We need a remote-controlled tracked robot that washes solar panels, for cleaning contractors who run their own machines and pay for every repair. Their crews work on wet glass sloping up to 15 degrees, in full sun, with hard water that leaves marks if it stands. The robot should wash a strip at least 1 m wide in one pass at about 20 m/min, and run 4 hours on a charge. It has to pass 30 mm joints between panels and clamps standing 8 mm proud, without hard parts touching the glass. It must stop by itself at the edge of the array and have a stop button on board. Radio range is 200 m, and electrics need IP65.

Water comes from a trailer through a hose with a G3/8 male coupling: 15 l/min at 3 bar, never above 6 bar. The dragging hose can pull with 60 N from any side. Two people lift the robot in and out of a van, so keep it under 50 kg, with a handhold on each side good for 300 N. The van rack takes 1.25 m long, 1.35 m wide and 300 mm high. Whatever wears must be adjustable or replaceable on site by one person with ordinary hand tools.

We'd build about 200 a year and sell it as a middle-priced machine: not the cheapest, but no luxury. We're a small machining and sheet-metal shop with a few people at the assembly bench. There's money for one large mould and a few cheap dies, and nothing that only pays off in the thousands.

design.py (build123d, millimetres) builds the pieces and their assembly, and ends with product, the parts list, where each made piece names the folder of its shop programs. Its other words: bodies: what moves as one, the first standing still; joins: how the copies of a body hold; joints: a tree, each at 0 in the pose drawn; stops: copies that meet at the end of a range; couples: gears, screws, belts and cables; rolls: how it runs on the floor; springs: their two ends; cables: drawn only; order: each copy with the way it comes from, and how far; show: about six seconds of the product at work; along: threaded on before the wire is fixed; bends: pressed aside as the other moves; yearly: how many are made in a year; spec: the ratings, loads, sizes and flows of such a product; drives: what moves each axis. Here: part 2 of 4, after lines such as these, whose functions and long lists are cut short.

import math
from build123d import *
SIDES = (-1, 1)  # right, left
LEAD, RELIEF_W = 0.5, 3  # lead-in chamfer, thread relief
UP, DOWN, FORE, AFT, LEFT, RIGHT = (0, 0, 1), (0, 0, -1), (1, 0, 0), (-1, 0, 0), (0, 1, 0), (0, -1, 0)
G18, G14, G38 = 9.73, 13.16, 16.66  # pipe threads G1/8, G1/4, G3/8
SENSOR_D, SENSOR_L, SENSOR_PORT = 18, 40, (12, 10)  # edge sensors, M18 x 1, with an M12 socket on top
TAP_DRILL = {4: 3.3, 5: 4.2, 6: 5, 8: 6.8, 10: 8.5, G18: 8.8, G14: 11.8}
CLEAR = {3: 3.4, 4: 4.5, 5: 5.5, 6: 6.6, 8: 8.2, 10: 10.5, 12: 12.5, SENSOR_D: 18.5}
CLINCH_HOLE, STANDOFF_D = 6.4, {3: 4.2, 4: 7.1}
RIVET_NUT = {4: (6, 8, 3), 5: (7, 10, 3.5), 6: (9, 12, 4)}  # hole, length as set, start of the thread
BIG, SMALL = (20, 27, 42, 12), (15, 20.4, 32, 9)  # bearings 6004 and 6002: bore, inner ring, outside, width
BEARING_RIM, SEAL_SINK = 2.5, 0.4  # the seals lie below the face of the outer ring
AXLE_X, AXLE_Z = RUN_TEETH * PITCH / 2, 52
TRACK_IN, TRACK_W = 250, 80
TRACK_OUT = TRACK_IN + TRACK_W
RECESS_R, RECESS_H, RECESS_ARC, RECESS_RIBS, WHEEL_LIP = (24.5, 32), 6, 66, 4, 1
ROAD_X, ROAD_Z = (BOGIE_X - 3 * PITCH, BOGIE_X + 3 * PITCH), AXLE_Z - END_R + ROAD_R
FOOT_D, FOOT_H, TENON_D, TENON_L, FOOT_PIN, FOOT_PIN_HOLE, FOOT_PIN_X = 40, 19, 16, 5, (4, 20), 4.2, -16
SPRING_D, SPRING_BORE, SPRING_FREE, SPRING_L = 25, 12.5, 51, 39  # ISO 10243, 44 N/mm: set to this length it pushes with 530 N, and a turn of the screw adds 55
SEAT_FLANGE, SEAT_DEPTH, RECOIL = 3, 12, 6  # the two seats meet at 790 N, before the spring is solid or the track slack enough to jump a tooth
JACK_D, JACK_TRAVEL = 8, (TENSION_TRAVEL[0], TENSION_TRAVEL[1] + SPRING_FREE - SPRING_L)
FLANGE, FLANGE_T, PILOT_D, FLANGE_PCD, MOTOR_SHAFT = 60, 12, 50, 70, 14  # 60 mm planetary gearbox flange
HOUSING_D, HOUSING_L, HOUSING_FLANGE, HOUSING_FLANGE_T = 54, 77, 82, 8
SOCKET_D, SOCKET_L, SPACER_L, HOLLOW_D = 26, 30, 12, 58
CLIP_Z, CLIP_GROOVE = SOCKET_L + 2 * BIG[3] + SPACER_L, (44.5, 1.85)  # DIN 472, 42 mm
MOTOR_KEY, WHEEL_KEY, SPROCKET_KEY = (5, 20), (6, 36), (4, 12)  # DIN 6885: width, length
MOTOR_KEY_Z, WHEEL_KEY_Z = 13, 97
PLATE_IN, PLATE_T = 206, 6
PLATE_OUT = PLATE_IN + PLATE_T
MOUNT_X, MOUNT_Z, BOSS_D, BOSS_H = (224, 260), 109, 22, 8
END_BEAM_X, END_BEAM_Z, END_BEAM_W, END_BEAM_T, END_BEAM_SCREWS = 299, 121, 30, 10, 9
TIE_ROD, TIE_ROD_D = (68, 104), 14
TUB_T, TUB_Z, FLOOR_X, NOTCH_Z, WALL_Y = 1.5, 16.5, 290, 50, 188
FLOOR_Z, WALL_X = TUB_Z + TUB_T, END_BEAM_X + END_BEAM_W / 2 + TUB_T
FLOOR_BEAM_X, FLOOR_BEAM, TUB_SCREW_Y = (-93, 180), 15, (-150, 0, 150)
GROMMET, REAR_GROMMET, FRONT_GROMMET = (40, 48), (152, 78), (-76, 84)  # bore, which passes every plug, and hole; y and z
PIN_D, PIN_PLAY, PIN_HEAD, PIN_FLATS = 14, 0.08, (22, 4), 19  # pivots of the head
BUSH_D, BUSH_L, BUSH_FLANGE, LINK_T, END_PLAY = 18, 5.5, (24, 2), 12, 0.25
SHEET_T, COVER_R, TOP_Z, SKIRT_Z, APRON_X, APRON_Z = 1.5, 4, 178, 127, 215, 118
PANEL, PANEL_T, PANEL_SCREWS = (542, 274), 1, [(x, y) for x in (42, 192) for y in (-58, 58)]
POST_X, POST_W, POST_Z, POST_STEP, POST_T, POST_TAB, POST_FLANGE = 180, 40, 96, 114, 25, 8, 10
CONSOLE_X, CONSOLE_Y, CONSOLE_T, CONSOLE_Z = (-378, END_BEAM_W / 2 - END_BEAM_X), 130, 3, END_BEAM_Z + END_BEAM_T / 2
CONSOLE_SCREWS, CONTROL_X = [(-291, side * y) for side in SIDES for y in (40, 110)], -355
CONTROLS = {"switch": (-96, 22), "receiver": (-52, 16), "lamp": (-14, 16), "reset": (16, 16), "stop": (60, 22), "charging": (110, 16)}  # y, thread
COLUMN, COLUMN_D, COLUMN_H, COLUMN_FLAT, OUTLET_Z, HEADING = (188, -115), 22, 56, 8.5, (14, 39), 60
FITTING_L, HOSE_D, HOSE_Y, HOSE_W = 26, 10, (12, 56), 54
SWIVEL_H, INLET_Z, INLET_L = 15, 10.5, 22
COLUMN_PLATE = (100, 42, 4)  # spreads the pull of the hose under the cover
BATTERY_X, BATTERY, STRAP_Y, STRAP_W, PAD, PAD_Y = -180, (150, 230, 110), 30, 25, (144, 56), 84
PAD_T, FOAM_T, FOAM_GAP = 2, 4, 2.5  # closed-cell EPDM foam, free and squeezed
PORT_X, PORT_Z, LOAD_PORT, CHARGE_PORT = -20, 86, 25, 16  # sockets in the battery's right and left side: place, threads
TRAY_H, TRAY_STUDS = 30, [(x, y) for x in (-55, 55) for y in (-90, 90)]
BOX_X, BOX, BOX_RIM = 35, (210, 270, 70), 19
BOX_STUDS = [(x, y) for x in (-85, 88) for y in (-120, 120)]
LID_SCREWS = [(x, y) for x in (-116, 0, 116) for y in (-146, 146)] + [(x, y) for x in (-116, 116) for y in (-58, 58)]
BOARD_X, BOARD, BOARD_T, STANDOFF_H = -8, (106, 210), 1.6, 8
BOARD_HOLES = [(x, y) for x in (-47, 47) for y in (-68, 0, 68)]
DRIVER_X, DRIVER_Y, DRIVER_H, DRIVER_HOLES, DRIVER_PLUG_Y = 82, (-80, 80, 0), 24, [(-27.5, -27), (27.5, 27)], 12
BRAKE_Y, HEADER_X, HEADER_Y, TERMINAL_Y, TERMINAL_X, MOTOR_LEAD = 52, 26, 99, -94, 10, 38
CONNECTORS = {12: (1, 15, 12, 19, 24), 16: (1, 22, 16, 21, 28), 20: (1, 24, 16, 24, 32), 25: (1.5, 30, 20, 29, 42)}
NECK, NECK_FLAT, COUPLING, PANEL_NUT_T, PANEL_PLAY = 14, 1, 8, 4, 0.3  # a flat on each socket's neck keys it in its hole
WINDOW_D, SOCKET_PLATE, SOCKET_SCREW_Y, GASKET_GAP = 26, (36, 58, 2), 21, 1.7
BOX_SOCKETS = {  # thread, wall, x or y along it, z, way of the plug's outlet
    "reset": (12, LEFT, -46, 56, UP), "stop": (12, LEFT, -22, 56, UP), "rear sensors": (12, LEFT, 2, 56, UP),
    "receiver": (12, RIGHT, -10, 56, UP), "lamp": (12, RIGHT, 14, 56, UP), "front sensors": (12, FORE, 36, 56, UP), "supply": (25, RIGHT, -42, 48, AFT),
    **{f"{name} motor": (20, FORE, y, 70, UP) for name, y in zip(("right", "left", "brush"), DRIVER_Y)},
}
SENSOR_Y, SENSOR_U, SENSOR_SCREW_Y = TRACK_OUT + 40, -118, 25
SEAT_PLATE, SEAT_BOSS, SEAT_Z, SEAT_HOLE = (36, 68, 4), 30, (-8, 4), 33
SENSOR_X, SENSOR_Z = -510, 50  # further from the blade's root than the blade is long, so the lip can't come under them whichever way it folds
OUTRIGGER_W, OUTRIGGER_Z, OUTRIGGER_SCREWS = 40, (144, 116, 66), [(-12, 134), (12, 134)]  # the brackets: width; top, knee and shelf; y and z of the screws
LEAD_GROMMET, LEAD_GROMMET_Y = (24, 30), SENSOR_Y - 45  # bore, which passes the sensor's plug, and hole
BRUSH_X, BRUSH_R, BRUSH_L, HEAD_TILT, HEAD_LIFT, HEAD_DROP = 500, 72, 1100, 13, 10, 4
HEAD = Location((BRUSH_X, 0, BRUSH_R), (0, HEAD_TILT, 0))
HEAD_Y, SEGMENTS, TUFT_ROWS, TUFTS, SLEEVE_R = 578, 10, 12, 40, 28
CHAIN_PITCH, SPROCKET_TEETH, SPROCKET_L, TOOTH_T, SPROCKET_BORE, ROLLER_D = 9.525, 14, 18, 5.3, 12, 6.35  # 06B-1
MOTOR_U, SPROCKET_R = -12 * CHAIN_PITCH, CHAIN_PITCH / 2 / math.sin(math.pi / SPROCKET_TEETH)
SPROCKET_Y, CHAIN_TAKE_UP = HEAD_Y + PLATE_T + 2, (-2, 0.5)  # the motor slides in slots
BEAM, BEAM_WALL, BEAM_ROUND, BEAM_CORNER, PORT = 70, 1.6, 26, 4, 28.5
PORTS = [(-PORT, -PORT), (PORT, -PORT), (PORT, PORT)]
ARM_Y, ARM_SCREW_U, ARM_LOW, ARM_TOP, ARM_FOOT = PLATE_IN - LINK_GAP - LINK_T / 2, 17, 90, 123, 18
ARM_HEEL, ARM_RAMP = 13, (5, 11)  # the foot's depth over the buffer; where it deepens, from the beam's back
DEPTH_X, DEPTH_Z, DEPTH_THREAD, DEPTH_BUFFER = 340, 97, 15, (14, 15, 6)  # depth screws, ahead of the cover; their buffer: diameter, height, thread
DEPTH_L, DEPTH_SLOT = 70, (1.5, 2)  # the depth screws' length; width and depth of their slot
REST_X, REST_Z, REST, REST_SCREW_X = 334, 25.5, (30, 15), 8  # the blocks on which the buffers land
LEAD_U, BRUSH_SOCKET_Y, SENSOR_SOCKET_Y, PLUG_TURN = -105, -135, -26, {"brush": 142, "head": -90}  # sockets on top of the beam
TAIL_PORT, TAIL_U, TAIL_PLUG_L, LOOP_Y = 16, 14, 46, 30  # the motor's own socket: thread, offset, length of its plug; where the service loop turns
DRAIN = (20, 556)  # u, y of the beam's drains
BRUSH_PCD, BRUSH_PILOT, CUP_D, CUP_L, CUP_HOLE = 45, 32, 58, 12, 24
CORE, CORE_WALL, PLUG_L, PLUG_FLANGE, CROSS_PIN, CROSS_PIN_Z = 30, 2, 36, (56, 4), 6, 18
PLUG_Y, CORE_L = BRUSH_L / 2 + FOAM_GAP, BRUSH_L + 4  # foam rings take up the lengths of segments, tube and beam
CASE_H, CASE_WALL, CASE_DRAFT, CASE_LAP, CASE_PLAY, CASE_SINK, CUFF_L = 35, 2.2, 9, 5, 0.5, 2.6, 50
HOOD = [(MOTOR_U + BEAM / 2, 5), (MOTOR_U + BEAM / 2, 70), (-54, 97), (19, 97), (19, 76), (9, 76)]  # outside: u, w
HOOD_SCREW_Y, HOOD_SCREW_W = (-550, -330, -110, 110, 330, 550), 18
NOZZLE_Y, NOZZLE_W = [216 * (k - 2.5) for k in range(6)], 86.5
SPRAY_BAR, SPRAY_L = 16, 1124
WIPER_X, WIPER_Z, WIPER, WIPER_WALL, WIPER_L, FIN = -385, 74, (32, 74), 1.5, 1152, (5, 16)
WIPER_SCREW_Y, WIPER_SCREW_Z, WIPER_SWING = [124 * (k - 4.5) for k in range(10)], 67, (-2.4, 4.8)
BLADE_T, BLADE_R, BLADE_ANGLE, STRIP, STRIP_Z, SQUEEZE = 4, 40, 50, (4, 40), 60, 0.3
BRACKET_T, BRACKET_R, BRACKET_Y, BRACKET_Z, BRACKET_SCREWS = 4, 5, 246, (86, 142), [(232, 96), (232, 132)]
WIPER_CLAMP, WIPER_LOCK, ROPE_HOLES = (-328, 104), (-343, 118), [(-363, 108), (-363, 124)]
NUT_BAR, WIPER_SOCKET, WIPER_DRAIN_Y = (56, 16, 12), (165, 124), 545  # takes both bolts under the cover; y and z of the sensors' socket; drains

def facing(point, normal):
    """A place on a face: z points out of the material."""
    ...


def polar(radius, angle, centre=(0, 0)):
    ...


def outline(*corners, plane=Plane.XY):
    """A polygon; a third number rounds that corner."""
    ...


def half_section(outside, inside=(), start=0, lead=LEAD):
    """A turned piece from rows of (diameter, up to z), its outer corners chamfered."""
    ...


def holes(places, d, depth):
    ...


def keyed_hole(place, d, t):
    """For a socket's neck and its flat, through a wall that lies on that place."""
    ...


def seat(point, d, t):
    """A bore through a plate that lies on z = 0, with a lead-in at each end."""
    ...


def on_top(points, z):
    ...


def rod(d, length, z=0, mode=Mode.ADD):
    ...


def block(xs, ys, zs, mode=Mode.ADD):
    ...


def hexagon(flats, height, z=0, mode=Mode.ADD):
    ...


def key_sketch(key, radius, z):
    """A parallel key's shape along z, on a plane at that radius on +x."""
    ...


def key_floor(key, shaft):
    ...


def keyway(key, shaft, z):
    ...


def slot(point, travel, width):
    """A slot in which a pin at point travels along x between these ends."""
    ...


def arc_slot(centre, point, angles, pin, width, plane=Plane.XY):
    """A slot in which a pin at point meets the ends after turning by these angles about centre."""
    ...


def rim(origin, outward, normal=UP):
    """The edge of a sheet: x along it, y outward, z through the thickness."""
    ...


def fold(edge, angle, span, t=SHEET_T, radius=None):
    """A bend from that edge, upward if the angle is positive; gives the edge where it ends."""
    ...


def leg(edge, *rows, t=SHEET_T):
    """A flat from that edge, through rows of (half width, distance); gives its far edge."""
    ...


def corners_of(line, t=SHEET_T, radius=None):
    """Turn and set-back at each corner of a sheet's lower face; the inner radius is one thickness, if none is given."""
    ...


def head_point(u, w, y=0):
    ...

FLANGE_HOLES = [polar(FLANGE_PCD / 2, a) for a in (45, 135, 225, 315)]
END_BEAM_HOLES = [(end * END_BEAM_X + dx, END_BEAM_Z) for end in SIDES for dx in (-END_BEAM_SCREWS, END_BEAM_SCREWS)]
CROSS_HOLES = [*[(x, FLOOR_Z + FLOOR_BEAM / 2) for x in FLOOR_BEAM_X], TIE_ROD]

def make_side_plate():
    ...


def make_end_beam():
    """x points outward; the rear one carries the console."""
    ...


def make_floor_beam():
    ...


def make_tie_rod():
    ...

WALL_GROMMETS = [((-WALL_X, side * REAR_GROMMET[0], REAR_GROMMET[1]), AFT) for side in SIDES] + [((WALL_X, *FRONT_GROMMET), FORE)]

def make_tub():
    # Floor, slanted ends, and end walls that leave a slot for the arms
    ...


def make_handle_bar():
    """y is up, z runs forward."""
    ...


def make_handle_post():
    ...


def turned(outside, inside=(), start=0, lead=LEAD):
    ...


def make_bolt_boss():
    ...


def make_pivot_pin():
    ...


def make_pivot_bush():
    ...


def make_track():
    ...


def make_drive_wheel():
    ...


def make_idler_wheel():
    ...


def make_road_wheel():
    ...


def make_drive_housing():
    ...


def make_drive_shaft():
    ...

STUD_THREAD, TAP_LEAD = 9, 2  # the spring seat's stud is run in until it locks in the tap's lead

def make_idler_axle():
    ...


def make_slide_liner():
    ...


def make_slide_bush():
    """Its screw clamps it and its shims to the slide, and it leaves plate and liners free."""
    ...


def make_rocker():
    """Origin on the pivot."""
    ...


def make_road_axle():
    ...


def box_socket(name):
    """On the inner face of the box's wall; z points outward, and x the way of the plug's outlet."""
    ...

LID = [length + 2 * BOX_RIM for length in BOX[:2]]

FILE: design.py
def make_box_gasket():
    with BuildPart() as gasket:
        with BuildSketch():
            RectangleRounded(*LID, 3)
            RectangleRounded(*(length + 2 * SHEET_T for length in BOX[:2]), 5, mode=Mode.SUBTRACT)
            with Locations(*LID_SCREWS):
                Circle(STANDOFF_D[4] / 2 + 0.2, mode=Mode.SUBTRACT)
        extrude(amount=FOAM_T / 2, both=True)
    return gasket.part


def make_control_board():
    with BuildPart() as board:
        with BuildSketch():
            Rectangle(*BOARD)
        extrude(amount=BOARD_T)
        holes(on_top(BOARD_HOLES, BOARD_T), 3.2, BOARD_T)
    return board.part


COLUMN_STUD, COLUMN_RELIEF, COLUMN_WAIST, FLAT_Z = (12, 23), 9.4, 18, 4
COLUMN_ROWS = [(COLUMN_STUD[0], -RELIEF_W), (COLUMN_RELIEF, 0), (25, 3), (COLUMN_D, 24), (COLUMN_WAIST, 29), (COLUMN_D, COLUMN_H)]
COLUMN_BORE, SWIVEL_PORT, OUTLET_PORT = (8, COLUMN_H - OUTLET_Z[0] + 5), (8, 10.5), (8.8, 10.3)  # diameter and depth; depth of thread and core hole


def make_water_column():
    """An M12 stud below, G1/4 on top for the swivel, two G1/8 outlets on +x."""
    with BuildPart() as column:
        revolve(half_section(COLUMN_ROWS, start=-COLUMN_STUD[1]), Axis.Z)
        holes([(0, 0, COLUMN_H)], *COLUMN_BORE)
        holes([(0, 0, COLUMN_H)], G14, SWIVEL_PORT[0])
        holes([(0, 0, COLUMN_H)], TAP_DRILL[G14], SWIVEL_PORT[1])
        block((COLUMN_FLAT, COLUMN_D), (-COLUMN_D, COLUMN_D), (FLAT_Z, COLUMN_H), Mode.SUBTRACT)
        outlets = [facing((COLUMN_FLAT, 0, z), FORE) for z in OUTLET_Z]
        holes(outlets, G18, OUTLET_PORT[0])
        holes(outlets, TAP_DRILL[G18], OUTLET_PORT[1])
    return column.part


def make_column_plate():
    with BuildPart() as plate:
        with BuildSketch():
            RectangleRounded(*COLUMN_PLATE[:2], 8)
        extrude(amount=COLUMN_PLATE[2])
        holes([(0, 0, COLUMN_PLATE[2])], CLEAR[12], COLUMN_PLATE[2])
    return plate.part


# ---------------------------------------------------------------- brush head
def head_arm_blank():
    """In the robot's side view, with the head resting."""
    back, low, tilt = MOTOR_U - BEAM / 2, -BEAM / 2, math.radians(HEAD_TILT)
    high = (DEPTH_Z - BRUSH_R + back * math.sin(tilt)) / math.cos(tilt)
    heel = ((back - 12, low - ARM_HEEL, 20), (back + ARM_RAMP[0], low - ARM_HEEL, 8), (back + ARM_RAMP[1], low - ARM_FOOT, 3))
    toe = [(*head_point(u, w)[::2], r) for u, w, r in (*heel, (back + 64, low - ARM_FOOT, 3), (back + 64, low, 1), (back, low, 3.5), (back, high, 3))]
    with BuildPart() as arm:
        extrude(outline((208, ARM_LOW, 15), (265, ARM_LOW, 6), (270, 72, 10), *toe, (281, DEPTH_Z, 8), (275, ARM_TOP, 4), (208, ARM_TOP, 15)), LINK_T)
    return arm.part


def stop_slot():
    return arc_slot(*[(x, MOUNT_Z) for x in MOUNT_X], (-HEAD_LIFT, HEAD_DROP), PIN_D - PIN_PLAY, PIN_D + 0.4)


def make_head_arm():
    under = (*polar(1, -90 - HEAD_TILT), 0)
    with BuildPart() as arm:
        add(head_arm_blank())
        seat((MOUNT_X[0], MOUNT_Z), BUSH_D, LINK_T)
        extrude(stop_slot(), LINK_T, mode=Mode.SUBTRACT)
        holes([facing((DEPTH_X, DEPTH_Z, LINK_T / 2), LEFT)], 6, DEPTH_THREAD)
        holes([facing((DEPTH_X, DEPTH_Z - DEPTH_THREAD, LINK_T / 2), LEFT)], CLEAR[6], DEPTH_Z - DEPTH_THREAD)
        holes([facing((*head_point(MOTOR_U + du, -BEAM / 2 - ARM_FOOT)[::2], LINK_T / 2), under) for du in (-ARM_SCREW_U, ARM_SCREW_U)], CLEAR[6], ARM_FOOT)
    return arm.part


def make_depth_screw():
    """Headless and threaded all along, like a tappet's adjuster."""
    width, depth = DEPTH_SLOT
    with BuildPart() as adjuster:
        revolve(half_section([(6, DEPTH_L)]), Axis.Z)
        block((-6, 6), (-width / 2, width / 2), (DEPTH_L - depth, DEPTH_L), Mode.SUBTRACT)
    return adjuster.part


def make_head_rest():
    with BuildPart() as rest:
        Box(REST[0], REST[1], REST[1], align=(Align.CENTER, Align.CENTER, Align.MIN))
        holes([(end * REST_SCREW_X, 0, REST[1]) for end in SIDES], 6, REST[1])
    return rest.part


SENSOR_SCREWS = [(0, end * SENSOR_SCREW_Y) for end in SIDES]
PLUMB = Rot(0, -HEAD_TILT, 0)  # in the head's frame


def make_sensor_seat():
    """z = 0 on the underside of the head's beam; its boss holds the sensor square to the glass, between two nuts."""
    with BuildPart() as piece:
        with BuildSketch():
            RectangleRounded(*SEAT_PLATE[:2], 8)
        extrude(amount=-SEAT_PLATE[2])
        with Locations(PLUMB):
            rod(SEAT_BOSS, SEAT_Z[1] - SEAT_Z[0], SEAT_Z[0])
            rod(CLEAR[SENSOR_D], SEAT_Z[1] - SEAT_Z[0], SEAT_Z[0], Mode.SUBTRACT)
        holes(on_top(SENSOR_SCREWS, 0), CLEAR[4], SEAT_PLATE[2])
    return piece.part


SOCKET_SCREWS = [(0, end * SOCKET_SCREW_Y) for end in SIDES]


def window_cover():
    with BuildSketch() as sketch:
        RectangleRounded(*SOCKET_PLATE[:2], 8)
        with Locations(*SOCKET_SCREWS):
            Circle(CLEAR[4] / 2, mode=Mode.SUBTRACT)
    return sketch.sketch


def socket_plate(d):
    with BuildPart() as plate:
        extrude(window_cover(), SOCKET_PLATE[2])
        keyed_hole(Location(), d, SOCKET_PLATE[2])
    return plate.part


def make_signal_plate():
    return socket_plate(12)


def make_brush_plate():
    return socket_plate(16)


def make_window_gasket():
    with BuildPart() as gasket:
        extrude(window_cover(), PAD_T / 2, both=True)
        holes([(0, 0, PAD_T / 2)], WINDOW_D, PAD_T)
    return gasket.part


def beam_section():
    """Extrusion with three screw ports; x is u and y is w, about the motor's axis."""
    half, inner, boss = BEAM / 2, BEAM / 2 - BEAM_WALL, PORT - 4.5
    with BuildSketch() as section:
        add(outline((-half, -half, BEAM_CORNER), (half, -half, BEAM_CORNER), (half, half, BEAM_CORNER), (-half, half, BEAM_ROUND)))
        room = [(-inner, -boss, 1), (-boss, -boss, 4.5), (-boss, -inner, 1), (boss, -inner, 1), (boss, -boss, 4.5), (inner, -boss, 1)]
        add(outline(*room, (inner, boss, 1), (boss, boss, 4.5), (boss, inner, 1), (-inner, inner, BEAM_ROUND - BEAM_WALL)), mode=Mode.SUBTRACT)
        with Locations(*PORTS):
            Circle(TAP_DRILL[5] / 2, mode=Mode.SUBTRACT)
    return section.sketch


def make_head_beam():
    """z runs to the robot's right."""
    with BuildPart() as beam:
        extrude(beam_section(), HEAD_Y, both=True)
        holes([facing((u, w, side * HEAD_Y), (0, 0, side)) for side in SIDES for u, w in PORTS], 5, 14)
        holes([facing((du, -BEAM / 2, side * ARM_Y), RIGHT) for side in SIDES for du in (-ARM_SCREW_U, ARM_SCREW_U)], RIVET_NUT[6][0], BEAM_WALL)
        holes([facing((BEAM / 2, HOOD_SCREW_W, y), FORE) for y in HOOD_SCREW_Y], RIVET_NUT[4][0], BEAM_WALL)
        holes([facing((DRAIN[0], -BEAM / 2, side * DRAIN[1]), RIGHT) for side in SIDES], 6, BEAM_WALL)
        for y in (BRUSH_SOCKET_Y, SENSOR_SOCKET_Y):
            holes([facing((LEAD_U - MOTOR_U, BEAM / 2, -y), LEFT)], WINDOW_D, BEAM_WALL)
            holes([facing((LEAD_U - MOTOR_U, BEAM / 2, dy - y), LEFT) for _, dy in SOCKET_SCREWS], RIVET_NUT[4][0], BEAM_WALL)
        holes([facing((SENSOR_U - MOTOR_U, -BEAM / 2, side * SENSOR_Y), RIGHT) for side in SIDES], SEAT_HOLE, BEAM_WALL)
        holes([facing((SENSOR_U - MOTOR_U, -BEAM / 2, side * SENSOR_Y + y), RIGHT) for side in SIDES for _, y in SENSOR_SCREWS], RIVET_NUT[4][0], BEAM_WALL)
    return beam.part


def end_outline(grow=0, z=0):
    half, back = BEAM / 2 + grow, MOTOR_U - BEAM / 2 - grow
    with BuildSketch(Plane.XY.offset(z)) as sketch:
        add(outline((back, -half, BEAM_CORNER + max(grow, 0)), (0, -half), (0, half), (back, half, BEAM_ROUND + grow)))
        Circle(half)
    return sketch.sketch


CUP_SCREWS = [polar(BRUSH_PCD / 2, a) for a in (0, 120, 240)]
MOTOR_SCREWS = [polar(BRUSH_PCD / 2, a) for a in (45, 135, 225, 315)]


def end_plate():
    with BuildPart() as plate:
        extrude(end_outline(), PLATE_T)
        holes(on_top([(MOTOR_U + u, w) for u, w in PORTS] + CUP_SCREWS, PLATE_T), CLEAR[5], PLATE_T)
        holes([(0, 0, PLATE_T)], CUP_HOLE, PLATE_T)
    return plate.part


def motor_slots():
    """The register first, then the four screws."""
    return [slot((MOTOR_U + u, w), CHAIN_TAKE_UP, d) for (u, w), d in [((0, 0), BRUSH_PILOT + 0.1), *((point, CLEAR[5]) for point in MOTOR_SCREWS)]]


def make_drive_end_plate():
    register, *screws = motor_slots()
    with BuildPart() as plate:
        add(end_plate())
        extrude(register, PLATE_T, mode=Mode.SUBTRACT)
        chamfer(plate.edges(Select.LAST).group_by(Axis.Z)[0], LEAD)
        for screw_slot in screws:
            extrude(screw_slot, PLATE_T, mode=Mode.SUBTRACT)
        holes([(MOTOR_U / 2, 0, PLATE_T)], 6, PLATE_T)
    return plate.part


def make_idle_end_plate():
    return end_plate()


def make_bearing_cup():
    with BuildPart() as cup:
        revolve(half_section([(CUP_D, CUP_L)], [(CUP_HOLE + 2, CUP_L - SMALL[3]), (SMALL[2], CUP_L)]), Axis.Z)
        holes(on_top(CUP_SCREWS, CUP_L), 5, CUP_L)
    return cup.part


def make_core_tube():
    """z runs to the drive end, whose plug is glued in and pinned; the other plug comes out, to change the segments."""
    with BuildPart() as tube:
        with BuildSketch():
            RectangleRounded(CORE, CORE, CORE_WALL)
            Rectangle(CORE - 2 * CORE_WALL, CORE - 2 * CORE_WALL, mode=Mode.SUBTRACT)
        extrude(amount=CORE_L / 2, both=True)
        holes([facing((CORE / 2, 0, PLUG_Y - CROSS_PIN_Z), FORE)], CROSS_PIN, CORE)
    return tube.part


def make_core_cushion():
    with BuildPart() as cushion:
        with BuildSketch():
            Circle(PLUG_FLANGE[0] / 2)
            RectangleRounded(CORE + 0.2, CORE + 0.2, CORE_WALL, mode=Mode.SUBTRACT)
        extrude(amount=FOAM_T / 2, both=True)
    return cushion.part


PLUG_NOSE, PLUG_SQUARE = HEAD_Y - SMALL[3] - PLUG_Y, CORE - 2 * CORE_WALL - 0.3


def make_core_plug():
    """z = 0 on the flange's inner face; the nose bears on the bearing's inner ring."""
    with BuildPart() as plug:
        Box(PLUG_SQUARE, PLUG_SQUARE, PLUG_L, align=(Align.CENTER, Align.CENTER, Align.MAX))
        chamfer(plug.edges().group_by(Axis.Z)[0], LEAD)
        rod(PLUG_FLANGE[0] + 2, PLUG_NOSE + 1)
        revolve(half_section([(34, 0), PLUG_FLANGE, (20, PLUG_NOSE)], [(SMALL[0], PLUG_NOSE)], start=-PLUG_L), Axis.Z, mode=Mode.INTERSECT)
        holes([facing((CORE / 2, 0, -CROSS_PIN_Z), FORE)], CROSS_PIN, CORE)
    return plug.part


SPROCKET_Z = SPROCKET_Y - PLUG_Y


def stub(rows, keyed):
    with BuildPart() as shaft:
        revolve(half_section(rows, start=6 - PLUG_L), Axis.Z)
        holes([facing((CORE / 2, 0, -CROSS_PIN_Z), FORE)], CROSS_PIN, CORE)
        if keyed:
            keyway(SPROCKET_KEY, SPROCKET_BORE, SPROCKET_Z + SPROCKET_L / 2)
    return shaft.part


def make_drive_stub():
    return stub([(SMALL[0], SPROCKET_Z), (SPROCKET_BORE, SPROCKET_Z + SPROCKET_L)], keyed=True)


def make_idle_stub():
    return stub([(SMALL[0], HEAD_Y + 1 - PLUG_Y)], keyed=False)


def make_chain_case():
    """z = 0 on the end plate's outer face; the rim laps the plate's edge."""
    top, skin = CASE_H - CASE_LAP, CASE_PLAY + CASE_WALL
    taper = math.tan(math.radians(CASE_DRAFT))
    with BuildPart() as case:
        loft([end_outline(skin, -CASE_LAP), end_outline(skin, 3), end_outline(skin - (top - 3) * taper, top)], ruled=True)
        fillet(case.edges().group_by(Axis.Z)[-1], 3)
        roof = top - CASE_WALL
        loft([end_outline(CASE_PLAY, -CASE_LAP), end_outline(CASE_PLAY, 3), end_outline(CASE_PLAY - (roof - 3) * taper, roof)], ruled=True, mode=Mode.SUBTRACT)
        with Locations((MOTOR_U / 2, 0, 0)):
            Cylinder(8.5, roof, align=(Align.CENTER, Align.CENTER, Align.MIN))
        with Locations((MOTOR_U / 2, 0, top)):
            CounterBoreHole(CLEAR[6] / 2, 6.5, CASE_SINK)
    return case.part


def make_beam_cuff():
    """In the chain case's frame: it covers the top of the beam's end, flush with the case, so that a dragged hose can't catch under the rim."""
    with BuildPart() as cuff:
        extrude(end_outline(CASE_PLAY + CASE_WALL, -PLATE_T), -CUFF_L)
        extrude(end_outline(0, -PLATE_T), -CUFF_L, mode=Mode.SUBTRACT)
        block((MOTOR_U - BEAM, MOTOR_U + BEAM / 2 - BEAM_CORNER), (0, BEAM), (-PLATE_T - CUFF_L, 0), Mode.INTERSECT)
    return cuff.part


def make_hood():
    """In the head's frame."""
    half, inside = HEAD_Y - 0.5, [(u, -w) for u, w in HOOD]
    bends = corners_of(inside)
    with BuildPart() as hood:
        edge = rim((HOOD[0][0], 0, HOOD[0][1]), UP, FORE)
        for k, (a, b) in enumerate(zip(HOOD, HOOD[1:])):
            length = math.dist(a, b) - sum(back for _, back in bends[max(k - 1, 0):k + 1])
            edge = leg(edge, (half, 0), (half, length))
            if k < len(bends):
                edge = fold(edge, bends[k][0], (-half, half))
        holes([facing((HOOD[0][0], y, HOOD_SCREW_W), AFT) for y in HOOD_SCREW_Y], CLEAR[4], SHEET_T)
        holes([facing((HOOD[0][0], y, HOSE_W), AFT) for y in HOSE_Y], 20, SHEET_T)
        holes([facing((HOOD[3][0], y, NOZZLE_W), FORE) for y in NOZZLE_Y], 10, SHEET_T)
    return hood.part


def spray_section():
    with BuildSketch() as section:
        RectangleRounded(SPRAY_BAR, SPRAY_BAR, 2)
        Circle(TAP_DRILL[G18] / 2, mode=Mode.SUBTRACT)
    return section.sketch


def make_spray_bar():
    """z runs to the robot's right; all ports are G1/8."""
    with BuildPart() as bar:
        extrude(spray_section(), SPRAY_L / 2, both=True)
        ports = [facing((SPRAY_BAR / 2, 0, -y), FORE) for y in NOZZLE_Y] + [facing((-SPRAY_BAR / 2, 0, -y), AFT) for y in HOSE_Y]
        holes(ports, G18, SPRAY_BAR / 2 - 0.5)
        holes(ports, TAP_DRILL[G18], SPRAY_BAR / 2 + 1)
        holes([facing((0, 0, side * SPRAY_L / 2), (0, 0, side)) for side in SIDES], G18, 10)
    return bar.part


# ---------------------------------------------------------------- squeegee
def wiper_section():
    """Extrusion with a fin for the blade; origin at the front lower corner, y up."""
    (w, h), t = WIPER, WIPER_WALL
    with BuildSketch() as section:
        add(outline((0, 0, 1.5), (0, h, 1.5), (-w, h, 1.5), (-w, -FIN[1], 1), (FIN[0] - w, -FIN[1], 1), (FIN[0] - w, 0, 1.5)))
        add(outline((-t, t, 1), (-t, h - t, 1), (t - w, h - t, 1), (t - w, t, 1)), mode=Mode.SUBTRACT)
    return section.sketch


def make_squeegee_beam():
    back, (socket_y, lead_z) = -WIPER[0], WIPER_SOCKET
    with BuildPart() as beam:
        extrude(wiper_section(), WIPER_L / 2, both=True)
        holes([facing((back, WIPER_SCREW_Z - WIPER_Z, y), AFT) for y in WIPER_SCREW_Y], CLEAR[5], FIN[0])
        holes([facing((0, z - WIPER_Z, side * y), FORE) for side in SIDES for y, z in BRACKET_SCREWS], RIVET_NUT[6][0], WIPER_WALL)
        holes([facing((0, lead_z - WIPER_Z, -socket_y), FORE)], WINDOW_D, WIPER_WALL)
        holes([facing((0, lead_z - WIPER_Z, y - socket_y), FORE) for _, y in SOCKET_SCREWS], RIVET_NUT[4][0], WIPER_WALL)
        holes([facing((back, lead_z - WIPER_Z, side * LEAD_GROMMET_Y), AFT) for side in SIDES], LEAD_GROMMET[1], WIPER_WALL)
        holes([facing((back, z - WIPER_Z, side * SENSOR_Y + y), AFT) for side in SIDES for y, z in OUTRIGGER_SCREWS], RIVET_NUT[5][0], WIPER_WALL)
        holes([facing((back / 2, 0, side * WIPER_DRAIN_Y), RIGHT) for side in SIDES], 6, WIPER_WALL)
    return beam.part


def make_sensor_bracket():
    """x = 0 on the beam's rear face; it slopes down over the clamp strip to the sensor's shelf."""
    (top, knee, shelf), half, sensor = OUTRIGGER_Z, OUTRIGGER_W / 2, WIPER_X - WIPER[0] - SENSOR_X
    line = [(0, top), (0, knee), (knee - shelf, shelf), (sensor + half, shelf)]  # lower face: aft, z
    (slope, a), (level, b) = corners_of(line, BRACKET_T, BRACKET_R)
    with BuildPart() as piece:
        edge = leg(rim((0, 0, top), DOWN, AFT), (half, 0, 4), (half, top - knee - a), t=BRACKET_T)
        edge = leg(fold(edge, slope, (-half, half), BRACKET_T, BRACKET_R), (half, 0), (half, math.dist(*line[1:3]) - a - b), t=BRACKET_T)
        leg(fold(edge, level, (-half, half), BRACKET_T, BRACKET_R), (half, 0), (half, math.dist(*line[2:]) - b, 12), t=BRACKET_T)
        holes([facing((0, y, z), FORE) for y, z in OUTRIGGER_SCREWS], CLEAR[5], BRACKET_T)
        holes([(-sensor, 0, shelf + BRACKET_T)], CLEAR[SENSOR_D], BRACKET_T)
    return piece.part


def make_nut_bar():
    with BuildPart() as bar:
        Box(*NUT_BAR, align=(Align.CENTER, Align.CENTER, Align.MIN))
        holes([(x - sum(MOUNT_X) / 2, 0, NUT_BAR[2]) for x in MOUNT_X], 8, NUT_BAR[2])
    return bar.part


def make_beam_cap():
    """The spigot leaves a gap for elastic adhesive."""
    with BuildPart() as cap:
        with BuildSketch():
            RectangleRounded(*WIPER, 1.5)
        extrude(amount=2)
        with BuildSketch():
            RectangleRounded(*(size - 2 * WIPER_WALL - 0.8 for size in WIPER), 1.2)
            RectangleRounded(*(size - 2 * WIPER_WALL - 4 for size in WIPER), 1, mode=Mode.SUBTRACT)
        extrude(amount=-12)
        chamfer(cap.faces().sort_by(Axis.Z)[0].outer_wire().edges(), LEAD)
    return cap.part


def make_blade():
    """x = 0 on the beam's rear face."""
    # A flat strip, 16 longer than the gap under the beam; it is drawn as the glass bends it
    half, top, start = WIPER_L / 2 + 2, STRIP_Z + STRIP[1], WIPER_Z - FIN[1]
    lip = (start - (BLADE_R + BLADE_T) * math.sin(math.radians(BLADE_ANGLE))) / math.cos(math.radians(BLADE_ANGLE))
    with BuildPart() as blade:
        edge = leg(rim((0, 0, top), DOWN, AFT), (half, 0), (half, top - start), t=BLADE_T)
        leg(fold(edge, BLADE_ANGLE, (-half, half), BLADE_T, BLADE_R), (half, 0), (half, lip), t=BLADE_T)
        holes([facing((0, y, WIPER_SCREW_Z), FORE) for y in WIPER_SCREW_Y], CLEAR[5], BLADE_T)
    return blade.part


def make_clamp_strip():
    with BuildPart() as strip:
        Box(STRIP[0], WIPER_L + 4, STRIP[1], align=(Align.MAX, Align.CENTER, Align.MIN))
        holes([facing((0, y, WIPER_SCREW_Z - STRIP_Z), FORE) for y in WIPER_SCREW_Y], CLEAR[5], STRIP[0])
    return strip.part

def bracket(side):
    """In the robot's frame: the web lies inside the side plate, the flange turns outward."""
    (low, high), root, pivot = BRACKET_Z, WIPER_X + BRACKET_T + BRACKET_R, (-MOUNT_X[0], MOUNT_Z)
    web = Plane.XZ.offset(-PLATE_IN)
    with BuildPart() as piece:
        shape = [(root, low), (root + 4, low, 5), (-354, 99, 10), (-338, 83, 10), (-210, 93, 10), (-210, 120, 10), (-271, 120, 4), (-277, 107, 4)]
        shape += [(-315, 107, 4), (-319, 117, 3), (-334, 117, 2), (-336, 133, 3), (root + 4, high, 5), (root, high)]
        extrude(outline(*shape, plane=web), BRACKET_T, dir=RIGHT)
        half = (high - low) / 2
        edge = fold(rim((root, PLATE_IN - BRACKET_T, low + half), AFT, LEFT), 90, (-half, half), BRACKET_T, BRACKET_R)
        leg(edge, (half, 0), (half, BRACKET_Y - PLATE_IN - BRACKET_R, 4), t=BRACKET_T)
        holes([facing((pivot[0], PLATE_IN, MOUNT_Z), LEFT)], CLEAR[8], BRACKET_T)
        for point, d in (((-MOUNT_X[1], MOUNT_Z), 8), (WIPER_CLAMP, 8), (WIPER_LOCK, 5)):
            extrude(arc_slot(pivot, point, WIPER_SWING, d, d + 0.6, web), BRACKET_T, dir=RIGHT, mode=Mode.SUBTRACT)
        holes([facing((x, PLATE_IN, z), LEFT) for x, z in ROPE_HOLES], 6, BRACKET_T)
        holes([facing((WIPER_X, y, z), AFT) for y, z in BRACKET_SCREWS], CLEAR[6], BRACKET_T)
        if side < 0:
            mirror(about=Plane.XZ, mode=Mode.REPLACE)
    return piece.part


def make_right_bracket():
    return bracket(-1)


def make_left_bracket():
    return bracket(1)


# ---------------------------------------------------------------- standard parts
SOCKET_FLATS = {3: 2.5, 4: 3, 5: 4, 6: 5, 8: 6, 10: 8}
# Threads without a lock nut get medium-strength threadlocker, and pipe threads get sealant
SCREWS = {  # name: standard, thread, length
    "Floor screw": ("ISO7380", 5, 12), "Wall screw": ("ISO7380", 5, 12), "End beam screw": ("ISO4762", 5, 16), "Cross screw": ("ISO7380", 6, 16),
    "Housing screw": ("ISO4762", 5, 25), "Drive bolt": ("ISO4762", 8, 16), "Idler bolt": ("ISO4762", 8, 16), "Axle clamp screw": ("ISO4762", 10, 40),
    "Slide screw": ("ISO4762", 10, 25), "Block screw": ("ISO4762", 6, 12), "Bogie screw": ("ISO4762", 10, 20), "Bogie end screw": ("ISO7380", 8, 12),
    "Road wheel bolt": ("ISO4762", 6, 12), "Console screw": ("ISO7380", 5, 12), "Sensor screw": ("ISO7380", 4, 12), "Rest screw": ("ISO7380", 6, 20),
    "Board screw": ("ISO7380", 3, 5), "Lid screw": ("ISO7380", 4, 6), "Cover screw": ("ISO7380", 4, 8), "Panel screw": ("ISO4762", 5, 8),
    "Post bolt": ("ISO4762", 8, 25), "Post screw": ("ISO4762", 5, 30), "Bar screw": ("ISO7380", 5, 20), "Hood screw": ("ISO7380", 4, 10),
    "Head bolt": ("ISO4762", 8, 30), "Arm screw": ("ISO4762", 6, 30), "Port screw": ("ISO4762", 5, 16),
    "Cup screw": ("ISO4762", 5, 16), "Motor screw": ("ISO4017", 5, 16), "Sprocket screw": ("ISO4026", 4, 6), "Case screw": ("ISO7380", 6, 35),
    "Squeegee bolt": ("ISO4762", 8, 30), "Squeegee clamp": ("ISO7380", 8, 25), "Squeegee lock": ("ISO4762", 5, 20),
    "Bracket screw": ("ISO7380", 6, 16), "Blade screw": ("ISO7380", 5, 20), "Window screw": ("ISO7380", 4, 12), "Sensor bracket screw": ("ISO7380", 5, 16),
    "Tension screw": ("ISO4017", JACK_D, 80), "Seat stud": ("ISO4026", JACK_D, 20),
}


def make_hexagon_bolt(d, length):
    with BuildPart() as bolt:
        rod(d, length, -length)
        hexagon(1.6 * d, 0.7 * d)
    return bolt.part


def make_screw(standard, d, length):
    if standard == "ISO4017":
        return make_hexagon_bolt(d, length)
    with BuildPart() as screw:
        if standard == "ISO4762":
            top = d
            revolve(half_section([(d, 0), ({4: 7, 5: 8.5, 6: 10, 8: 13, 10: 16}[d], top)], start=-length, lead=0.3), Axis.Z)
        elif standard == "ISO7380":
            r, top = {3: 2.85, 4: 3.8, 5: 4.75, 6: 5.25, 8: 7}[d], 0.55 * d
            revolve(outline((0, -length), (d / 2, -length), (d / 2, 0), (r, 0), (r, 0.45 * top, 0.4 * top), (0.45 * r, top), (0, top), plane=Plane.XZ), Axis.Z)
        else:
            top = 0
            rod(d, length, -length)
        hexagon(SOCKET_FLATS[d] if standard == "ISO4762" else d / 2, 0.45 * d, top - 0.45 * d, Mode.SUBTRACT)
    return screw.part


def make_nut(d, flats, height, collar=0):
    with BuildPart() as nut:
        hexagon(flats, height)
        if collar:
            rod(flats - 1, collar, height)
        rod(d, height + collar, mode=Mode.SUBTRACT)
    return nut.part


def make_ring(bore, outside, height, z=0):
    with BuildPart() as ring:
        rod(outside, height, z)
        if bore:
            rod(bore, height, z, Mode.SUBTRACT)
    return ring.part


def make_inner_ring(bearing):
    return make_ring(bearing[0], bearing[1], bearing[3])


def make_outer_ring(bearing):
    return make_ring(bearing[1] + 0.6, bearing[2], bearing[3])


def make_wheel_ring(bearing):
    """The outer ring of a wheel's bearing, whose seals show."""
    with BuildPart() as ring:
        add(make_outer_ring(bearing))
        for z in (0, bearing[3] - SEAL_SINK):
            add(make_ring(bearing[1] + 2, bearing[2] - 2 * BEARING_RIM, SEAL_SINK, z), mode=Mode.SUBTRACT)
    return ring.part


def make_clinch_nut():
    return turned([(CLINCH_HOLE, 0), (8.7, 2)], [(5, 2)], start=-0.9, lead=0)


def make_rivet_nut(d):
    # Drawn without the bulge that setting raises behind the wall
    hole, length, _ = RIVET_NUT[d]
    return make_ring(d, hole, length, -length)


def make_standoff():
    """Blind, so the floor of the box stays closed."""
    return turned([(STANDOFF_D[3], STANDOFF_H)], [(0, STANDOFF_H - 4), (3, STANDOFF_H)], lead=0)


def make_o_ring(bore, cord):
    with BuildPart() as ring:
        Torus((bore + cord) / 2, cord / 2)
    return ring.part


def make_key(key, shaft):
    """Lies on +x of a shaft along z."""
    with BuildPart() as piece:
        extrude(key_sketch(key, key_floor(key, shaft), 0), key[0])
    return piece.part


def make_circlip():
    with BuildPart() as clip:
        rod(CLIP_GROOVE[0], 1.75)
        rod(37.5, 1.75, mode=Mode.SUBTRACT)
        block((0, 30), (-4, 4), (0, 2), Mode.SUBTRACT)
    return clip.part


def make_shaft_seal():
    return turned([(BIG[2], 7)], [(28, 3), (24.4, 5), (28, 7)], lead=0.3)


def make_grommet(bore, hole, wall):
    return turned([(hole + 5, 0), (hole, wall), (hole + 2, wall + 1.5)], [(bore, wall + 1.5)], start=-1.5)


# ---------------------------------------------------------------- bought units
MOTOR_L, BRUSH_MOTOR_L = 186, 175


def make_track_motor():
    """Flange on z = 0; reducer, motor and brake lie behind it, and one lead for motor and brake leaves on +x."""
    with BuildPart() as motor:
        revolve(half_section([(52, -148), (57, -72), (FLANGE - 1, -2), (PILOT_D, 3)], start=-MOTOR_L, lead=1), Axis.Z)
        with BuildSketch():
            RectangleRounded(FLANGE, FLANGE, 4)
        extrude(amount=-FLANGE_T)
        with Locations(facing((MOTOR_LEAD, 0, DRIVER_Y[1] - PLATE_IN), FORE)):
            Cylinder(7, 14, align=(Align.CENTER, Align.CENTER, Align.MAX))
        holes(on_top(FLANGE_HOLES, 0), 5, FLANGE_T)
        holes([(0, 0, 3)], MOTOR_SHAFT + 0.1, 33)
    return motor.part


def motor_output(d, top, key, key_z):
    with BuildPart() as shaft:
        revolve(half_section([(d, top)], start=-29.9), Axis.Z)
        keyway(key, d, key_z)
    return shaft.part


def make_track_motor_output():
    return motor_output(MOTOR_SHAFT, PLATE_T + SOCKET_L - 6.5, MOTOR_KEY, PLATE_T + MOTOR_KEY_Z)


def make_brush_motor():
    """Its socket stands off centre on the tail, so that the plug passes the edge sensor."""
    with BuildPart() as motor:
        revolve(half_section([(57, -62), (60, 0), (BRUSH_PILOT, 3)], start=-BRUSH_MOTOR_L, lead=1), Axis.Z)
        with Locations((TAIL_U, 0, -BRUSH_MOTOR_L - NECK)):
            rod(TAIL_PORT, NECK)
        holes(on_top(MOTOR_SCREWS, 0), 5, 12)
        holes([(0, 0, 3)], SPROCKET_BORE + 0.1, 33)
    return motor.part


def make_brush_motor_output():
    return motor_output(SPROCKET_BORE, SPROCKET_Y + SPROCKET_L - HEAD_Y, SPROCKET_KEY, SPROCKET_Y + SPROCKET_L / 2 - HEAD_Y)


SET_SCREW_Z = 6.5


def make_sprocket():
    with BuildPart() as sprocket:
        with BuildSketch(Plane.XY.offset(SPROCKET_L - TOOTH_T)):
            Circle(SPROCKET_R + 1.7)
            with PolarLocations(SPROCKET_R, SPROCKET_TEETH, 90):
                Circle(ROLLER_D / 2 + 0.04, mode=Mode.SUBTRACT)
                Polygon((-1, -3), (2, -4.3), (2, 4.3), (-1, 3), align=None, mode=Mode.SUBTRACT)
        extrude(amount=TOOTH_T)
        rod(28, SPROCKET_L)
        rod(SPROCKET_BORE, SPROCKET_L, mode=Mode.SUBTRACT)
        block((0, SPROCKET_BORE / 2 + 1.8), (-SPROCKET_KEY[0] / 2, SPROCKET_KEY[0] / 2), (0, SPROCKET_L), Mode.SUBTRACT)
        holes([facing((14, 0, SET_SCREW_Z), FORE)], 4, 8)
    return sprocket.part


def make_chain():
    half = [polar(SPROCKET_R, 360 * k / SPROCKET_TEETH - 90) for k in range(SPROCKET_TEETH // 2)]
    half += [(-k * CHAIN_PITCH, SPROCKET_R) for k in range(round(-MOTOR_U / CHAIN_PITCH))]
    pins = half + [(MOTOR_U - u, -w) for u, w in half]
    links = [Location(((a[0] + b[0]) / 2, (a[1] + b[1]) / 2), math.degrees(math.atan2(b[1] - a[1], b[0] - a[0]))) for a, b in zip(pins, pins[1:] + pins[:1])]
    with BuildPart() as chain:
        with Locations(*pins):
            Cylinder(ROLLER_D / 2, 6)
        for row, (z, height) in enumerate(((2.9, 8.2), (4.2, 7.8))):
            with BuildSketch(Plane.XY.offset(z), Plane.XY.offset(-z - 1.3)), Locations(*links[row::2]):
                SlotCenterToCenter(CHAIN_PITCH, height)
            extrude(amount=1.3)
    return chain.part


def make_brush_segment():
    # Nylon tufts in staggered rows on a sleeve with a square bore; each tuft is one body
    length, step = BRUSH_L / SEGMENTS, 360 / TUFTS
    tuft = ((SLEEVE_R + 1, -0.33), (BRUSH_R, -0.38), (BRUSH_R, 0.38), (SLEEVE_R + 1, 0.33))
    with BuildPart() as row:
        extrude(outline(*[polar(r, (k + part) * step) for k in range(TUFTS) for r, part in tuft]), length / TUFT_ROWS - 1.4)
    with BuildPart() as segment:
        rod(2 * SLEEVE_R, length)
        with Locations(*[Location((0, 0, 0.7 + k * length / TUFT_ROWS), (0, 0, k * step / 2)) for k in range(TUFT_ROWS)]):
            add(row.part)
        block((-CORE / 2 - 0.1, CORE / 2 + 0.1), (-CORE / 2 - 0.1, CORE / 2 + 0.1), (0, length), Mode.SUBTRACT)
    return segment.part


def make_nozzle():
    """G1/8 flood jet: a deflector turns the jet into a flat fan that meets the glass just ahead of the brush."""
    with BuildPart() as nozzle:
        revolve(half_section([(G18, 0), (12, 8), (9, 19)], [(5, 5), (1.6, 13), (0, 19)], start=-7), Axis.Z)
        hexagon(14, 5)
        rod(5, 5, mode=Mode.SUBTRACT)
        extrude(outline((-1, 11), (5, 11), (5, 18), (-1, 14), plane=Plane.XZ), 5, both=True, mode=Mode.SUBTRACT)
    return nozzle.part


def make_hose_fitting():
    with BuildPart() as fitting:
        revolve(half_section([(G18, 0), (12, 6), (16.5, 19), (12.5, 22), (16, FITTING_L)], start=-6, lead=1), Axis.Z)
        hexagon(14, 6)
        rod(6, FITTING_L, -6, Mode.SUBTRACT)
        holes([(0, 0, FITTING_L)], HOSE_D, 17)
    return fitting.part


def make_bar_plug():
    with BuildPart() as plug:
        revolve(half_section([(G18, 0), (14, 3)], start=-8), Axis.Z)
        hexagon(5, 5, -2, Mode.SUBTRACT)
    return plug.part


def make_swivel_stem():
    with BuildPart() as stem:
        revolve(half_section([(G14, 0), (17, 10), (15, SWIVEL_H), (11, SWIVEL_H + 6)], start=-7.5), Axis.Z)
        hexagon(19, 7)
        rod(7, SWIVEL_H + 14, -7.5, Mode.SUBTRACT)
    return stem.part


def make_swivel_elbow():
    """The inlet on +x is G3/8 female, for the supply hose's coupling."""
    with BuildPart() as elbow:
        block((-10, 10), (-INLET_Z, INLET_Z), (0.1, 2 * INLET_Z))
        chamfer(elbow.edges(), 1.5)
        with Locations(facing((INLET_L, 0, INLET_Z), FORE)):
            Cylinder(10, INLET_L - 8, align=(Align.CENTER, Align.CENTER, Align.MAX))
        holes([facing((INLET_L, 0, INLET_Z), FORE)], G38, 10)
        holes([facing((INLET_L, 0, INLET_Z), FORE)], 9, INLET_L + 4)
        rod(11.1, 6.1, mode=Mode.SUBTRACT)
        rod(7, INLET_Z, mode=Mode.SUBTRACT)
    return elbow.part


def make_battery():
    x, y = BATTERY[0] / 2, BATTERY[1] / 2
    with BuildPart() as battery:
        block((-x, x), (-y, y), (0, BATTERY[2]))
        fillet(battery.edges(), 5)
        for side, d in zip(SIDES, (LOAD_PORT, CHARGE_PORT)):
            with Locations(facing((PORT_X, side * y, PORT_Z), (0, side, 0))):
                rod(d, NECK)
    return battery.part


def make_battery_strap():
    x, top = BATTERY[0] / 2 + SHEET_T + 1, BATTERY[2] + SHEET_T + PAD_T
    loop = lambda grow: outline((-x - grow, 3.4 - grow, 1 + grow), (x + grow, 3.4 - grow, 1 + grow), (x + grow, top + grow, 5 + grow), (-x - grow, top + grow, 5 + grow), plane=Plane.XZ)
    with BuildPart() as strap:
        extrude(loop(1.5), STRAP_W / 2, both=True)
        extrude(loop(0), STRAP_W / 2, both=True, mode=Mode.SUBTRACT)
    return strap.part


def make_motor_driver():
    """Its leads leave on top: supply and signals aft, the motor's in front."""
    with BuildPart() as driver:
        block((-32, 32), (-32, 32), (0, 3))
        block((-22, 22), (-32, 32), (3, DRIVER_H))
        holes(on_top(DRIVER_HOLES, 3), CLEAR[4], 3)
    return driver.part


SWITCH_BODY, RECEIVER_BODY, BUTTON_DEPTH = (40, 40, 52), (34, 30, 22), {"lamp": 24, "reset": 30, "stop": 42}


def panel_body(size, neck):
    """The part of a switch or receiver that sits behind a plate at z = 0, with its threaded neck through it."""
    with BuildPart() as body:
        with BuildSketch():
            RectangleRounded(*size[:2], 3)
        extrude(amount=-size[2])
        rod(neck, NECK)
    return body.part


def make_main_switch():
    """Its lever passes the nut."""
    with BuildPart() as switch:
        add(panel_body(SWITCH_BODY, 22))
        block((-9, 9), (-3, 3), (NECK, 2 * NECK))
    return switch.part


def make_stop_button():
    with BuildPart() as button:
        revolve(half_section([(20, -12), (22, 0), (30, 9), (20, 15)], start=-BUTTON_DEPTH["stop"], lead=1), Axis.Z)
        revolve(outline((0, 15), (20, 15, 1), (20, 23, 3), (8, 27, 20), (0, 27), plane=Plane.XZ), Axis.Z)
    return button.part


def make_reset_button():
    return turned([(14, -10), (16, 0), (19, 3), (13, 5)], start=-BUTTON_DEPTH["reset"])


def make_status_lamp():
    return turned([(14, -10), (16, 0), (25, 3), (16, 9)], start=-BUTTON_DEPTH["lamp"])


def make_receiver():
    return panel_body(RECEIVER_BODY, 16)


def make_antenna():
    return turned([(32, 14), (24, 22)], [(16, 12), (0, 22)], lead=1)


def make_socket_cap():
    return turned([(20, 9)], [(16, 5.5), (0, 9)])


def make_socket(d):
    """Its sealing shoulder lies on z = 0, against the inside of the wall."""
    with BuildPart() as socket:
        revolve(half_section([(d + 6, 0), (d, NECK)], start=-CONNECTORS[d][2]), Axis.Z)
        block((d / 2 - NECK_FLAT, d), (-d, d), (0, NECK), Mode.SUBTRACT)
    return socket.part


def make_socket_nut(d):
    return make_nut(d, CONNECTORS[d][1], PANEL_NUT_T)


def make_plug(d):
    """The coupling ring opens on z = 0, and the lead leaves on +x."""
    height, length = CONNECTORS[d][3:]
    top = height + d / 2 + 1
    with BuildPart() as plug:
        revolve(half_section([(1.25 * d, COUPLING + 4), (d + 1, top)], [(d, COUPLING), (0, top)]), Axis.Z)
        with Locations(facing((0, 0, height), FORE)):
            rod(0.75 * d, length)
    return plug.part


def make_tail_plug():
    """Straight, and slim enough to pass the beam's window."""
    d = TAIL_PORT
    return turned([(1.25 * d, COUPLING + 4), (d + 1, TAIL_PLUG_L - 12), (0.75 * d, TAIL_PLUG_L)], [(d, COUPLING), (0, TAIL_PLUG_L)])


def make_edge_sensor():
    """Its face lies on z = 0."""
    return turned([(SENSOR_D, SENSOR_L), (SENSOR_PORT[0], SENSOR_L + SENSOR_PORT[1])])


def make_depth_buffer():
    d, height, depth = DEPTH_BUFFER
    return turned([(d, height)], [(0, height - depth), (6, height)])


# ---------------------------------------------------------------- places
def outward(side, x, y, z):
    """z of the piece points away from the robot's middle."""
    return Location((x, side * y, z), (-90 * side, 0, 0))


def inward(side, x, y, z):
    return Location((x, side * y, z), (90 * side, 0, 0))


def upright(side, y, t, x=0, z=0):
    """For a piece drawn in side view, t thick, with its inner face at y."""
    return Location((x, side * (y + t / 2) + t / 2, z), (90, 0, 0))


def aimed(point, normal, x_way):
    return Location(Plane(point, x_way, normal))


BEARING_Y = {bearing: (TRACK_IN + WHEEL_LIP, TRACK_OUT - WHEEL_LIP - bearing[3]) for bearing in (BIG, SMALL)}
HUB_BEARING_Y = (PLATE_OUT + SOCKET_L, PLATE_OUT + CLIP_Z - BIG[3])
HUB_SPACER_Y = [y + BIG[3] for y in HUB_BEARING_Y]
WASHER_Y = TRACK_OUT - WHEEL_LIP
ROAD = [(side, x) for side in SIDES for x in ROAD_X]
POSTS = [(side, end * POST_X) for side in SIDES for end in SIDES]
BOX_FLOOR, LID_Z, BOARD_Z = FLOOR_Z + SHEET_T, FLOOR_Z + BOX[2] + FOAM_GAP, FLOOR_Z + STANDOFF_H
PANEL_Z, BATTERY_Z = TOP_Z + PANEL_T, BOX_FLOOR + PAD_T
STUD_X = FOOT_D / 2 - STUD_THREAD + TAP_LEAD + SCREWS["Seat stud"][2] - AXLE_X
SPRING_X = [STUD_X - SEAT_DEPTH + SEAT_FLANGE + x for x in (0, SPRING_L)]
JACK_X = SPRING_X[1] + SEAT_FLANGE - SEAT_DEPTH + SCREWS["Tension screw"][2]
FLOOR_STUDS = [(BATTERY_X + x, y) for x, y in TRAY_STUDS] + [(BOX_X + x, y) for x, y in BOX_STUDS]
TAP = Location((*COLUMN, PANEL_Z), (0, 0, HEADING))
WIPER_BACK, REST_TOP, PLATE_Z = WIPER_X - WIPER[0], REST_Z + REST[1] / 2, TOP_Z - SHEET_T - COLUMN_PLATE[2]
HOOD_IN, SHAFT_U = HOOD[0][0] + SHEET_T, (0, MOTOR_U)
HEAD_FORE, HEAD_UP = ((HEAD * Location(way)).position - HEAD.position for way in (FORE, UP))
REAR_SEATS = [Location((SENSOR_X, side * SENSOR_Y, 0)) for side in SIDES]
FRONT_SEATS = [HEAD * Location((SENSOR_U, side * SENSOR_Y, -BEAM / 2)) for side in SIDES]
SENSORS = [place * Location((0, 0, SENSOR_Z)) for place in REAR_SEATS] + [place * PLUMB * Location((0, 0, SEAT_Z[0] - PANEL_NUT_T - 2)) for place in FRONT_SEATS]
SENSOR_NUTS = [place * PLUMB * Location((0, 0, z)) for place in FRONT_SEATS for z in (SEAT_Z[0] - PANEL_NUT_T, SEAT_Z[1])]
SENSOR_NUTS += [place * Location((0, 0, OUTRIGGER_Z[2] + z)) for place in REAR_SEATS for z in (-PANEL_NUT_T, BRACKET_T)]
SENSOR_PLUGS = [place * Location((0, 0, SENSOR_L + SENSOR_PORT[1] - COUPLING), -90 * side) for place, side in zip(SENSORS, 2 * SIDES)]  # their outlets point inboard
SENSOR_FIXINGS = [place * facing((x, y, 0), DOWN) for place in FRONT_SEATS for x, y in SENSOR_SCREWS]
OUTRIGGER_FIXINGS = [facing((WIPER_BACK, side * SENSOR_Y + y, z), AFT) for side in SIDES for y, z in OUTRIGGER_SCREWS]
WINDOWS = {  # thread of the socket, place on the beam's outside
    "squeegee": (12, aimed((WIPER_X, *WIPER_SOCKET), FORE, DOWN)),
    "head": (12, HEAD * Location((LEAD_U, SENSOR_SOCKET_Y, BEAM / 2))),
    "brush": (16, HEAD * Location((LEAD_U, BRUSH_SOCKET_Y, BEAM / 2))),
}
WINDOW_FIXINGS = [place * Location(point) for _, place in WINDOWS.values() for point in SOCKET_SCREWS]
SOCKETS = {name: (d, box_socket(name), SHEET_T) for name, (d, *_) in BOX_SOCKETS.items()}  # thread, place, wall
SOCKETS |= {name: (d, place * Location((0, 0, GASKET_GAP)), SOCKET_PLATE[2]) for name, (d, place) in WINDOWS.items()}
BATTERY_PORTS = [aimed((BATTERY_X + PORT_X, side * BATTERY[1] / 2, BATTERY_Z + PORT_Z), (0, side, 0), AFT) for side in SIDES]
MATED = Location((0, 0, NECK - COUPLING))


def sockets(d):
    return [place for size, place, _ in SOCKETS.values() if size == d]


def plug_on(name):
    return SOCKETS[name][1] * MATED * Rot(0, 0, PLUG_TURN.get(name, 0))


def plugs(d):
    return [plug_on(name) for name, (size, *_) in SOCKETS.items() if size == d]


def socket_nuts(d):
    return [place * Location((0, 0, wall)) for size, place, wall in SOCKETS.values() if size == d]


def control(name, z=0):
    """On the console, that far above its underside."""
    return Location((CONTROL_X, CONTROLS[name][0], CONSOLE_Z + z))


if __name__ == "__main__":
    screw = {name: make_screw(*size) for name, size in SCREWS.items()}
    side_plate, end_beam, floor_beam, post, bar, boss = make_side_plate(), make_end_beam(), make_floor_beam(), make_handle_post(), make_handle_bar(), make_bolt_boss()
    pin, bush, track, road_wheel, road_axle, rocker = make_pivot_pin(), make_pivot_bush(), make_track(), make_road_wheel(), make_road_axle(), make_rocker()
    drive_wheel, idler_wheel, housing, drive_shaft, idler_axle = make_drive_wheel(), make_idler_wheel(), make_drive_housing(), make_drive_shaft(), make_idler_axle()
    motor, output, arm, segment, sprocket, plug = make_track_motor(), make_track_motor_output(), make_head_arm(), make_brush_segment(), make_sprocket(), make_core_plug()
    big_washer, small_washer, m4_nut, rivet_nut = make_ring(8.4, 24, 2), make_ring(6.4, 18, 1.6), make_nut(4, 7, 3.2), make_rivet_nut(6)
    nozzle, fitting, driver, stud, liner, guide = make_nozzle(), make_hose_fitting(), make_motor_driver(), make_ring(0, 4, 8), make_slide_liner(), make_slide_bush()
    panel_socket, socket_nut, angled_plug = ({d: make(d) for d in CONNECTORS} for make in (make_socket, make_socket_nut, make_plug))
    assembly = Compound(children=[
        make_tub(),  # Tub-1
        *[facing(at, -Vector(way)) * make_grommet(*GROMMET, TUB_T) for at, way in WALL_GROMMETS],  # Wall grommet
        *[upright(s, PLATE_IN, PLATE_T) * side_plate for s in SIDES],  # Side plate
        *[Location((e * END_BEAM_X, 0, END_BEAM_Z), (0, 0, 90 - 90 * e)) * end_beam for e in SIDES],  # End beam
        *[Location((x, 0, FLOOR_Z + FLOOR_BEAM / 2)) * floor_beam for x in FLOOR_BEAM_X],  # Floor beam
        outward(1, TIE_ROD[0], 0, TIE_ROD[1]) * make_tie_rod(),  # Tie rod-1
        *[facing((x, y, TUB_Z), DOWN) * screw["Floor screw"] for x in FLOOR_BEAM_X for y in TUB_SCREW_Y],  # Floor screw
        *[facing((e * WALL_X, y, END_BEAM_Z), (e, 0, 0)) * screw["Wall screw"] for e in SIDES for y in TUB_SCREW_Y],  # Wall screw
        *[outward(s, x, PLATE_OUT, z) * screw["End beam screw"] for s in SIDES for x, z in END_BEAM_HOLES],  # End beam screw
        *[outward(s, x, PLATE_OUT, z) * screw["Cross screw"] for s in SIDES for x, z in CROSS_HOLES],  # Cross screw

        *[aimed((AXLE_X, s * PLATE_IN, AXLE_Z), (0, s, 0), UP) * motor for s in SIDES],  # Track motor
        *[outward(s, AXLE_X, PLATE_IN, AXLE_Z) * output for s in SIDES],  # Track motor output
        *[outward(s, AXLE_X, PLATE_OUT + MOTOR_KEY_Z, AXLE_Z) * make_key(MOTOR_KEY, MOTOR_SHAFT) for s in SIDES],  # Motor key
        *[outward(s, AXLE_X, PLATE_OUT, AXLE_Z) * housing for s in SIDES],  # Drive housing
        *[outward(s, AXLE_X + x, PLATE_OUT + HOUSING_FLANGE_T, AXLE_Z + z) * screw["Housing screw"] for s in SIDES for x, z in FLANGE_HOLES],  # Housing screw
        *[outward(s, AXLE_X, PLATE_OUT, AXLE_Z) * drive_shaft for s in SIDES],  # Drive shaft
        *[outward(s, AXLE_X, y, AXLE_Z) * make_inner_ring(BIG) for s in SIDES for y in HUB_BEARING_Y],  # Drive bearing inner
        *[outward(s, AXLE_X, y, AXLE_Z) * make_outer_ring(BIG) for s in SIDES for y in HUB_BEARING_Y],  # Drive bearing outer
